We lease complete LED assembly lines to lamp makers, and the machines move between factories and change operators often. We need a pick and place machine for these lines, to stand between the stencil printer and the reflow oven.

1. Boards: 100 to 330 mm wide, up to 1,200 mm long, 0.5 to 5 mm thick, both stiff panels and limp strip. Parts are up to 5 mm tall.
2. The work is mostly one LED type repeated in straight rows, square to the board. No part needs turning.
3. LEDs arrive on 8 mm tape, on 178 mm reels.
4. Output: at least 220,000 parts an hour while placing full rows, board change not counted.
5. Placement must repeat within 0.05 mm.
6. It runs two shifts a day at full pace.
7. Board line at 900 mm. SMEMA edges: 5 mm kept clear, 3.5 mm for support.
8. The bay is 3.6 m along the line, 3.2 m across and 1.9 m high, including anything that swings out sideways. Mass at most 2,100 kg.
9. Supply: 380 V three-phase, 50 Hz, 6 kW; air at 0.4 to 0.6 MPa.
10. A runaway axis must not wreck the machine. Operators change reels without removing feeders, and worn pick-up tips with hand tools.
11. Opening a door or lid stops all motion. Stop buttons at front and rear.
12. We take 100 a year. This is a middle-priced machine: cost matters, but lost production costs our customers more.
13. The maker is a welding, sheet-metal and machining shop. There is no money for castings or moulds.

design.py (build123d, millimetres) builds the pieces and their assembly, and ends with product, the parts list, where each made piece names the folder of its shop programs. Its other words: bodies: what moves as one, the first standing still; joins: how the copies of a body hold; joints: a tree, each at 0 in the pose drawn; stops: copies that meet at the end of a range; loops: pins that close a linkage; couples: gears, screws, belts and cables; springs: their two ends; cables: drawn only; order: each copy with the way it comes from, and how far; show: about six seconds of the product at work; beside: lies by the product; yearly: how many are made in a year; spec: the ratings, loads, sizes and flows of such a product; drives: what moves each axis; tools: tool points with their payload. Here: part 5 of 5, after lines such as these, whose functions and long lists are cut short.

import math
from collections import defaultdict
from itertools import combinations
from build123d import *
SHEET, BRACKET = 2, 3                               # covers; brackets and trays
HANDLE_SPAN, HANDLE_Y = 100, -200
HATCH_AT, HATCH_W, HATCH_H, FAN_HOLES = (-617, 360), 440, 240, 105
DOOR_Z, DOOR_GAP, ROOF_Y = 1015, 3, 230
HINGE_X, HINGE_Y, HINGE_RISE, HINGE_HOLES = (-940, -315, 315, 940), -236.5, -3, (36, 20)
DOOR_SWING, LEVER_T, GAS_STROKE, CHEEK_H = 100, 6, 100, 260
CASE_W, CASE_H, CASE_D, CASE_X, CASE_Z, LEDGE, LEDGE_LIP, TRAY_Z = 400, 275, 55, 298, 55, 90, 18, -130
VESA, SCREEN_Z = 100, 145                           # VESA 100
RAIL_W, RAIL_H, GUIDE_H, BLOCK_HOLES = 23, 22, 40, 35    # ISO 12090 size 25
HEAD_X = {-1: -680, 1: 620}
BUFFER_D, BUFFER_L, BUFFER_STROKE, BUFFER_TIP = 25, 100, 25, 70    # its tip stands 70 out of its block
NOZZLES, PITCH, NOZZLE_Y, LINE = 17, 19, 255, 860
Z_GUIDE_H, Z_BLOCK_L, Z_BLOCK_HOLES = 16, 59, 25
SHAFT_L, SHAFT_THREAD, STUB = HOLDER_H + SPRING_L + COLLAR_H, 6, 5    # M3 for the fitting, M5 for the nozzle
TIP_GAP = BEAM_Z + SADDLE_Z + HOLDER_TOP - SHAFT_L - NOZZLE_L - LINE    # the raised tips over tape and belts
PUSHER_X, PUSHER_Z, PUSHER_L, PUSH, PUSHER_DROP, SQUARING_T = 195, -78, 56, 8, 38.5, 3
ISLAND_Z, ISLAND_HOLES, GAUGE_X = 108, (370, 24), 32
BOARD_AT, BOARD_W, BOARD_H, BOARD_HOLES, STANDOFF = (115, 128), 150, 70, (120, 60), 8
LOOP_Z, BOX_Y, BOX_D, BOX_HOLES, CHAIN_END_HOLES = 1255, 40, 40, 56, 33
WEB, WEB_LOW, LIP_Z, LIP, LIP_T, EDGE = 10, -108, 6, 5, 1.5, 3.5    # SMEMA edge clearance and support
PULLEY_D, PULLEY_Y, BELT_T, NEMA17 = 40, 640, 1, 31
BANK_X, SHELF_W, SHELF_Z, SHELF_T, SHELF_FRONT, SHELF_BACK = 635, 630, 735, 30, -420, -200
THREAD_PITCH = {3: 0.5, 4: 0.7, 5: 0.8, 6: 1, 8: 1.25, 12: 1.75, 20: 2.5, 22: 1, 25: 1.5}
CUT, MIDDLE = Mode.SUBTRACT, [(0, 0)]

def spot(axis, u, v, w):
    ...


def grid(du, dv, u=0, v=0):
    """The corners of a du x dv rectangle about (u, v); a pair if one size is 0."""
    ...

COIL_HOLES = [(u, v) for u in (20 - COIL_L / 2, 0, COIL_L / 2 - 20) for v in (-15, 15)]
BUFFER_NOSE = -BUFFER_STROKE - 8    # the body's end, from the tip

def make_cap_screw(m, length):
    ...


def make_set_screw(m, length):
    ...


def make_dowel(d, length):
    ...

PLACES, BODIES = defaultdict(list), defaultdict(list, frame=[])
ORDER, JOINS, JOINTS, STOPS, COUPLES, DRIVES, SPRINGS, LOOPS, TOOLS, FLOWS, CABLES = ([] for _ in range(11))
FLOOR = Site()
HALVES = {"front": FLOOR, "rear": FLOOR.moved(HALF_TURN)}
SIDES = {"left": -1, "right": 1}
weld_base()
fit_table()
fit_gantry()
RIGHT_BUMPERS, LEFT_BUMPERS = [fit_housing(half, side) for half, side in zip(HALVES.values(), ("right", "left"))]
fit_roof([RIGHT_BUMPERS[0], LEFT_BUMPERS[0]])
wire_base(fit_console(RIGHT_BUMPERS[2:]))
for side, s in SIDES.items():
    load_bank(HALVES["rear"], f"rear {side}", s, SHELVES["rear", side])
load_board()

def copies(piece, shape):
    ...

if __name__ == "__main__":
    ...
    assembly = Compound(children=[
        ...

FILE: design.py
        *copies("Cap screw M6x65", make_cap_screw(6, 65)),  # Cap screw M6x65
        *copies("Cap screw M8x16", make_cap_screw(8, 16)),  # Cap screw M8x16
        *copies("Cap screw M8x25", make_cap_screw(8, 25)),  # Cap screw M8x25
        *copies("Cap screw M8x35", make_cap_screw(8, 35)),  # Cap screw M8x35
        *copies("Cap screw M12x25", make_cap_screw(12, 25)),  # Cap screw M12x25
        *copies("Dowel 6x30", make_dowel(6, 30)),  # Dowel 6x30
        *copies("Dowel 10x30", make_dowel(10, 30)),  # Dowel 10x30
        *copies("Set screw M3x5", make_set_screw(3, 5)),  # Set screw M3x5
        *copies("Set screw M5x10", make_set_screw(5, 10)),  # Set screw M5x10
    ])


# ================================================================ product
def made(material, finish, *names):
    return {name: {"folder": name.lower().replace(" ", "_"), "material": material, "finish": finish} for name in names}


def bought(what, finish, grams, threads=None, material="steel C45", **more):
    return {"bought": what, "finish": finish, "material": material, "grams": grams, **({"threads": threads} if threads else {}), **more}


def threads(axis, spots, d, a, b, male=False):
    return [{"male": male, "d": d, "pitch": THREAD_PITCH[d], "from": spot(axis, u, v, a), "to": spot(axis, u, v, b)} for u, v in spots]


def cycle(side, row):
    """The two heads of one side pick a row of parts, square it, and set it on the board."""
    s, names = SIDES[side], [f"{end} {side}" for end in HALVES]
    both = lambda axis, value: {f"{name} {axis}": value for name in names}
    feeders = {f"rear {side} feeder {k + 1}": 10 for k in range(NOZZLES)}
    return [{"move": {**both("X", s * BANK_X - HEAD_X[s]), **feeders, "table": row}, "seconds": 0.4},
            {"move": both("Z", -TIP_GAP - 1), "seconds": 0.2}, {"move": both("Z", 0), "seconds": 0.2},
            {"move": {**both("X", -HEAD_X[s]), **both("squaring", PUSH)}, "seconds": 0.5}, {"move": both("squaring", 0), "seconds": 0.1},
            {"move": both("Z", LIP_Z + 1 - TIP_GAP), "seconds": 0.2}, {"move": both("Z", 0), "seconds": 0.2},
            {"move": both("X", 0), "seconds": 0.5}]


WHITE, BLUE, BLACK, TINT = "#d4d5d2 paint", "#2a5cb4 paint", "black paint", "clear #24407e"
ALU, DARK, STEEL, PLASTIC = "aluminium 6061-T6", "black anodised aluminium", "steel", "black plastic"
PANEL_THREAD = threads("Z", MIDDLE, 22, 0, -14, True)
STANDARDS = {"Cap screw": "ISO4762", "Button screw": "ISO7380", "Set screw": "ISO4026", "Dowel": "ISO2338"}
GUIDE_25, GUIDE_15 = "profile rail guide HGH25CA, preloaded, with wipers", "miniature rail guide MGN15H"
LINEAR_MOTOR = "iron-core linear motor 220 V, 360 N, 720 peak"
SERVO, BALL_SCREW = "servo motor 220 V 200 W, 0.64 N m, 3000 rpm, with brake and 17-bit encoder", "ball screw 12 x 10 with flanged nut"
SUPPORT = "screw support FK8 with paired angular-contact bearings"
STEPPER, WIDTH_DRIVE = "stepper motor NEMA 17, 24 V 1.7 A, 0.45 N m", "stepper motor NEMA 17, 24 V 1.7 A, with lead screw Tr8 x 2 and nut"
PUSHER, JACK = "guided air cylinder, spring return, bore 12, stroke 8", "non-rotating air cylinder, spring return, bore 16, stroke 7"
FEEDER, HINGE = "electric tape feeder 8 mm, 24 V, index motor and peel motor, CAN, with lever clamp", "steel hinge 56, one leaf for welding and one tapped M4"
TOWER, GAS_SPRING = "tower light 24 V 3 W, three colours", "gas spring 8/18, 200 N, stroke 100, with eyes and damped end stop"
BUFFER = "hydraulic shock absorber M25 x 1.5, stroke 25, 130 J, spring return"
SPLINE = "preloaded hollow ball spline 5, hardened stainless, with collar and sealed M5 end"
CHAIN = "end link of a drag chain 50 x 18, bend radius 63"

product = {
    "name": "LED strip mounter with 68 heads",
    "yearly": 100,
    "pieces": {
        **made("mild steel S235", BLACK, "Spine sill", "Spine rail", "Bed tube", "Cross tube", "End tube", "Post", "Wing sill", "Wing rail",
               "Foot plate", "Deck", "Bed plate", "Column", "Column cap", "Skirt angle", "Beam"),
        **made("steel DC01", WHITE, "Right housing", "Left housing", "Right cap", "Left cap", "Roof", "Door", "Bay panel",
               "Vent side", "Fan side", "End cover", "Socket pocket", "Fan hatch", "Mouse tray", "Rack side", "Reel comb", "Tie rail"),
        **made("steel DC01", BLACK, "Button strip", "Head cover", "Right cable bracket", "Left cable bracket", "Cable duct", "Chain trough", "Tape chute"),
        **made("steel DC01", BLUE, "Monitor front", "Monitor back", "Screen bezel"),
        **made("mild steel S235", WHITE, "Roof end", "Door arm", "Screw tab", "Twin tab", "Pivot backing", "Housing hanger", "Housing stay"),
        **made("mild steel S235", BLUE, "Monitor arm", "Stop sector"),
        **made("galvanised steel DX51D", "zinc steel", "Drive tray", "Control tray", "Supply tray"),
        **made("stainless steel 304", "stainless steel", "Hood rim", "Rim end", "Lid ledge", "Ledge packer", "Strip guide", "Guide arm",
               "Fixed clamp strip", "Sliding clamp strip", "Stop finger", "Squaring bar", "Latch bar", "Rack rod", "Nozzle spring"),
        **made("stainless steel 303", "stainless steel", "Nozzle"),
        **made(ALU, DARK, "Carriage", "Saddle", "Motor mount", "Feeder shelf", "Table plate", "Support bar", "Camera arm"),
        **made(ALU, "aluminium", "Nozzle holder", "Stop block", "Stop dog", "Buffer block", "Buffer post", "Rod stand", "Drive pulley", "Idler pulley",
               "Riser", "Tie bar", "Feeder upright", "Gusset", "Pivot block"),
        **made("aluminium 6063-T6", DARK, "Cross rail"),
        **made("aluminium 6063-T6", "aluminium", "Conveyor rail", "Door grip"),
        **made("acrylic", TINT, "Window"),
        **made("acrylic", "clear #a3a9bd", "Lid"),
        **made("FR4", "green plastic", "Head board", "Backplane"),
        **{name: {"bought": f"{STANDARDS[kind]} {size}"} for name in PLACES for kind, _, size in [name.rpartition(" ")] if kind in STANDARDS},
        "Clinch nut M4": {"bought": "CLINCH M4"},
        "Clinch nut M5": {"bought": "CLINCH M5"},
        "Earth stud": bought("earth stud M6 for welding, with toothed washer, ring lug and nut", STEEL, 8, material="mild steel S235"),
        "Foot nut": {"bought": "ISO4032 M20"},
        "Standoff": {"bought": f"STANDOFF M3x{STANDOFF}"},
        "Bearing inner": {"bought": "BEARING 625"},
        "Bearing outer": {"bought": "BEARING 625"},
        "Foot": bought("levelling foot M20, 150 pad, 20 kN", "blackened steel", 2200, threads("Z", MIDDLE, 20, 54, 160, True)),
        "X rail": bought(GUIDE_25, STEEL, 6290),
        "Y rail": bought(GUIDE_25, STEEL, 7830),
        "Guide block": bought(GUIDE_25, STEEL, 510, threads("Z", grid(BLOCK_HOLES, BLOCK_HOLES), 6, GUIDE_H, GUIDE_H - 9)),
        "Magnet plate": bought(LINEAR_MOTOR, "chrome", 1400),
        "Motor coil": bought(LINEAR_MOTOR, PLASTIC, 2300, threads("Z", COIL_HOLES, 5, GUIDE_H, GUIDE_H - 8)),
        "Scale tape": bought("self-adhesive steel scale with home mark", "brass", 55),
        "Read head": bought("linear encoder read head, 1 um, 5 V, with limit sensors", PLASTIC, 40, threads("Z", grid(20, 0), 3, GUIDE_H, GUIDE_H - 7), ALU),
        "Bumper": bought("urethane bumper 16 x 10 on an M5 stud", "black rubber", 6, threads("Z", MIDDLE, 5, 0, -8, True)),
        "Buffer body": bought(BUFFER, "blackened steel", 230, threads("Z", MIDDLE, BUFFER_D, BUFFER_NOSE, BUFFER_NOSE - BUFFER_L, True)),
        "Buffer plunger": bought(BUFFER, "chrome", 50),
        "Buffer nut": bought("lock nut M25 x 1.5", "blackened steel", 25, threads("Z", MIDDLE, BUFFER_D, 0, 8)),
        "Chain anchor": bought(f"{CHAIN}, with foot", PLASTIC, 35, material="PA6-GF30"),
        "Chain flange": bought(f"{CHAIN}, with flange", PLASTIC, 30, material="PA6-GF30"),
        "Junction box": bought("junction box with terminals, keyed connectors and air couplings", PLASTIC, 140, threads("Z", grid(CHAIN_END_HOLES, 0), 3, BOX_D - 4, BOX_D - 12), ALU),
        "Z rail": bought(GUIDE_15, STEEL, 106),
        "Z block": bought(GUIDE_15, STEEL, 92, threads("Y", grid(Z_BLOCK_HOLES, Z_BLOCK_HOLES), 3, -Z_GUIDE_H, 5 - Z_GUIDE_H)),
        "Ball screw": bought(BALL_SCREW, STEEL, 95),
        "Ball nut": bought(BALL_SCREW, STEEL, 110),
        "Screw support": bought(SUPPORT, "blackened steel", 100),
        "Support rings": bought(SUPPORT, STEEL, 30),
        "Coupling": bought("clamp coupling 8 x 14", "aluminium", 45, material=ALU),
        "Z servo": bought(SERVO, BLACK, 1000, material=ALU),
        "Z rotor": bought(SERVO, STEEL, 350),
        "Slot nut": bought("slot nut M3, 9 x 5.5 x 3", "zinc steel", 1, threads("Z", MIDDLE, 3, 0, 3)),
        "Spline nut": bought(SPLINE, "stainless steel", 9, material="stainless steel 420"),
        "Nozzle shaft": bought(SPLINE, "stainless steel", 10, threads("Z", MIDDLE, 3, 0, -SHAFT_THREAD) + threads("Z", MIDDLE, 5, -SHAFT_L, -SHAFT_L - STUB, True), "stainless steel 420"),
        "Filter fitting": bought("push-in fitting M3 for 4 mm tube, with filter and seal", "chrome", 3, threads("Z", MIDDLE, 3, 0, -4, True), "brass C360"),
        "Squaring cylinder": bought(PUSHER, "aluminium", 140, threads("Y", grid(0, 24), 4, 0, -12), ALU),
        "Squaring slide": bought(PUSHER, STEEL, 70, threads("Z", grid(14, 0, 0, -PUSHER_L - 7), 3, -PUSHER_DROP, 8 - PUSHER_DROP)),
        "Valve island": bought("valve island 24 V 18 W: 17 vacuum valves, each with a pressure switch, and one air valve", "aluminium", 1500, threads("Z", grid(2 * GAUGE_X, 0, 0, -21), 8, 20, 10), ALU),
        "Vacuum switch": bought("digital vacuum gauge for the valve island", "light grey plastic", 45, threads("Z", MIDDLE, 8, 0, -8, True), ALU),
        "Head camera": bought("digital camera 24 V 4 W with lens, ring light and foot", "aluminium", 220, material=ALU),
        "Nozzle camera": bought("digital camera 24 V 4 W with lens, ring light and flange", "aluminium", 220, material=ALU),
        "Width rod": bought("hardened and ground shaft 16 g6 x 413", "chrome", 650),
        "Ball bushing": bought("flanged linear ball bushing LMK16UU", STEEL, 120),
        "Stop collar": bought("clamp collar 16", "blackened steel", 32),
        "Screw bush": bought("sintered bronze bush 8 x 16 x 16", "bronze", 17, material="sintered bronze"),
        "Idler spacer": bought("spacer 5.2 x 8 x 2", STEEL, 0.5),
        "Belt motor": bought(STEPPER, BLACK, 210, threads("Z", grid(NEMA17, NEMA17), 3, 0, -6), ALU),
        "Belt rotor": bought(STEPPER, STEEL, 70),
        "Width motor": bought(WIDTH_DRIVE, BLACK, 210, threads("Z", grid(NEMA17, NEMA17), 3, 0, -6), ALU),
        "Width screw": bought(WIDTH_DRIVE, STEEL, 200),
        "Width nut": bought(WIDTH_DRIVE, "brass", 12, material="brass C360"),
        "Edge belt": bought("endless antistatic urethane flat belt 3 x 1 on a knitted polyester back, 15 N at its fitted stretch of 4%", "green plastic", 10, material="TPU"),
        "Lift cylinder": bought(JACK, "aluminium", 65, material=ALU),
        "Lift piston": bought(JACK, STEEL, 35),
        "Carrier rod": bought("hard-chromed shaft 12 f7 x 330, one end tapped M6", "chrome", 290, threads("X", MIDDLE, 6, 0, 14)),
        "Spring plunger": bought("spring plunger M5 x 12 with plastic pin, 15 N, with locking patch", STEEL, 1, threads("Z", MIDDLE, 5, 0, -11, True)),
        "Twin elbow": bought("double banjo push-in fitting M5 for 6 mm tube, with seal", "chrome", 14, threads("Z", MIDDLE, 5, 0, -5, True), "brass C360"),
        "Board sensor": bought("photoelectric board sensor 24 V", PLASTIC, 20, material=ALU),
        "Table valves": bought("manifold of three air valves and a vacuum valve 24 V 4 W, with clamp regulator", "aluminium", 220, material=ALU),
        "LED panel": bought("pasted LED panel 1200 x 330 x 1.6", "white plastic", 1200, material="FR4", prop=True),
        "Feeder": bought(FEEDER, "aluminium", 1450, material=ALU),
        "Feeder sprocket": bought(FEEDER, STEEL, 20),
        "Feeder socket": bought("D-sub socket, 9 ways, 3 A, upright for soldering", "zinc steel", 6, material="PBT-GF30"),
        "Waste bin": bought("stacking box 400 x 300 x 320", "grey plastic", 1400, material="PP"),
        "Reel": bought("178 mm reel of LEDs on 8 mm tape", PLASTIC, 150, material="PS", prop=True),
        "Board spacer": bought("nylon spacer 3.2 x 6 x 3", "white plastic", 0.1, material="PA6"),
        "Hinge base": bought(HINGE, WHITE, 70, threads("Y", grid(HINGE_HOLES[0], 0, 0, -HINGE_HOLES[1]), 4, -ROOF_Y - HINGE_Y, -ROOF_Y - HINGE_Y - 4), "mild steel S235"),
        "Gas tube": bought(GAS_SPRING, BLACK, 110),
        "Gas rod": bought(GAS_SPRING, "chrome", 65),
        "Pivot screw": bought("shoulder screw 8 x 16, M6", STEEL, 12, threads("Z", MIDDLE, 6, 0, -LEVER_T, True)),
        "Hinge leaf": bought(HINGE, WHITE, 55, material="mild steel S235"),
        "Door switch": bought("coded magnetic safety switch 24 V, two channels", PLASTIC, 40, material="PA6-GF30"),
        "Lid switch": bought("small coded magnetic safety switch 24 V, two channels", PLASTIC, 15, material="PA6-GF30"),
        "Door magnet": bought("coded magnet for the safety switch", PLASTIC, 12, material="PA6-GF30"),
        "Work lamp": bought("LED machine lamp 1200, 24 V 15 W", "white plastic", 450, material="PC"),
        "Lid handle": bought("bow handle 100, M5", BLACK, 70, threads("Z", grid(HANDLE_SPAN, 0), 5, 0, 10), ALU),
        "Fan": bought("fan 120 x 38, 24 V 6 W", PLASTIC, 300, threads("Z", grid(FAN_HOLES, FAN_HOLES), 4, 0, 10), ALU),
        "Fan filter": bought("filter grille 158", PLASTIC, 110, material="ABS"),
        "Stop button": bought("emergency stop button 22 mm, two contacts, 24 V", "red plastic", 55, PANEL_THREAD, "PA6"),
        "Stop ring": bought("legend ring 60", "yellow plastic", 4, material="ABS"),
        "Push button": bought("lit push button 22 mm, 24 V", "stainless steel", 35, PANEL_THREAD),
        "Panel socket": bought("keyed panel socket 22 mm", PLASTIC, 15, PANEL_THREAD, "PA6"),
        "Gland": bought("cable gland M22", PLASTIC, 12, PANEL_THREAD, "PA6"),
        "Air inlet": bought("bulkhead push-in fitting for 12 mm tube", "chrome", 60, PANEL_THREAD, "brass C360"),
        "Main switch": bought("main switch 380 V 25 A, three poles", "red plastic", 120, PANEL_THREAD, "PA6"),
        "Panel nut": bought("panel nut M22 x 1", "zinc steel", 10, threads("Z", MIDDLE, 22, 0, 5)),
        "Tower stem": bought(TOWER, "light grey plastic", 160, PANEL_THREAD, "PC"),
        "Green lens": bought(TOWER, "#1f9d3a plastic", 45, material="PC"),
        "Amber lens": bought(TOWER, "#ee8a2a plastic", 45, material="PC"),
        "Red lens": bought(TOWER, "#c8232c plastic", 45, material="PC"),
        "Screen": bought("15 inch touch screen 24 V 20 W, VESA 100", "#1fb0dc plastic", 2200, threads("Y", grid(VESA, VESA), 4, CASE_D - SHEET, CASE_D - 12)),
        "Tube plug": bought("rubber plug for 22 x 3 tube", "black rubber", 4, material="rubber"),
        "Keyboard": bought("compact wireless keyboard", "#2a5cb4 plastic", 220, material="ABS"),
        "Mouse": bought("wireless mouse", PLASTIC, 80, material="ABS"),
        "Servo drive": bought("servo drive 220 V 750 W, 5 A, 15 A peak, with brake output, dynamic brake and safe torque off", "dark grey paint", 1500, material=ALU),
        "Stepper drive": bought("four-axis stepper drive 24 V, 3 A an axis", "dark grey paint", 900, material=ALU),
        "Industrial PC": bought("industrial PC 220 V 200 W with five camera ports", BLACK, 8000, material=ALU),
        "Motion controller": bought("16-axis motion controller 24 V 15 W with inputs, outputs, four CAN and four RS-422 ports", "dark grey paint", 800, material=ALU),
        "Safety relay": bought("safety relay 24 V, two channels, with instant and delayed contacts", "yellow plastic", 350, material="PA6-GF30 V0"),
        "Power supply": bought("power supply 220 V to 24 V 40 A, fused", "aluminium", 1950, material=ALU),
        "Fuse block": bought("fuse block 24 V, nine ways of 2 to 8 A", "light grey plastic", 250, material="PA6-GF30 V0"),
        "Branch breakers": bought("circuit breakers 220 V on one rail: 16 A with three poles; 6 A, and 4 A twice, with two poles", "white plastic", 1100, material="PA6-GF30 V0"),
        "Earth bar": bought("earth bar, twelve ways", "brass", 280, material="brass C360"),
        "Contactor": bought("contactor 32 A, four poles, with mirror contact, 24 V coil", "light grey plastic", 550, material="PA6-GF30 V0"),
        "Breaker": bought("transformer protection breaker 380 V, three poles, 10 to 16 A", "white plastic", 450, material="PA6-GF30 V0"),
        "Transformer": bought("three-phase autotransformer 380 to 220 V, 8 kVA, with thermal cut-out", "dark grey paint", 45000),
        "Vacuum pump": bought("dry vacuum pump 220 V 400 W with thermal cut-out", "grey paint", 20000, material=ALU),
        "Air unit": bought("air filter, regulator and 24 V dump valve, 0.4 to 0.6 MPa", "aluminium", 1100, material=ALU),
    },
    "bodies": BODIES,
    "joins": JOINS,
    "joints": JOINTS,
    "stops": STOPS,
    "loops": LOOPS,
    "couples": COUPLES,
    "springs": SPRINGS,
    "drives": DRIVES,
    "tools": TOOLS,
    "cables": CABLES,
    "order": ORDER,
    "beside": [name for name in BODIES["frame"] if name.startswith("Waste bin")],
    "show": [{"move": {"table": 800}, "seconds": 1}, *cycle("left", 840), *cycle("right", 880), {"move": {"table": 0}, "seconds": 1}],
    "spec": {"grams": 1700000, "volts": 380, "watts": 6000, "flows": FLOWS},
}
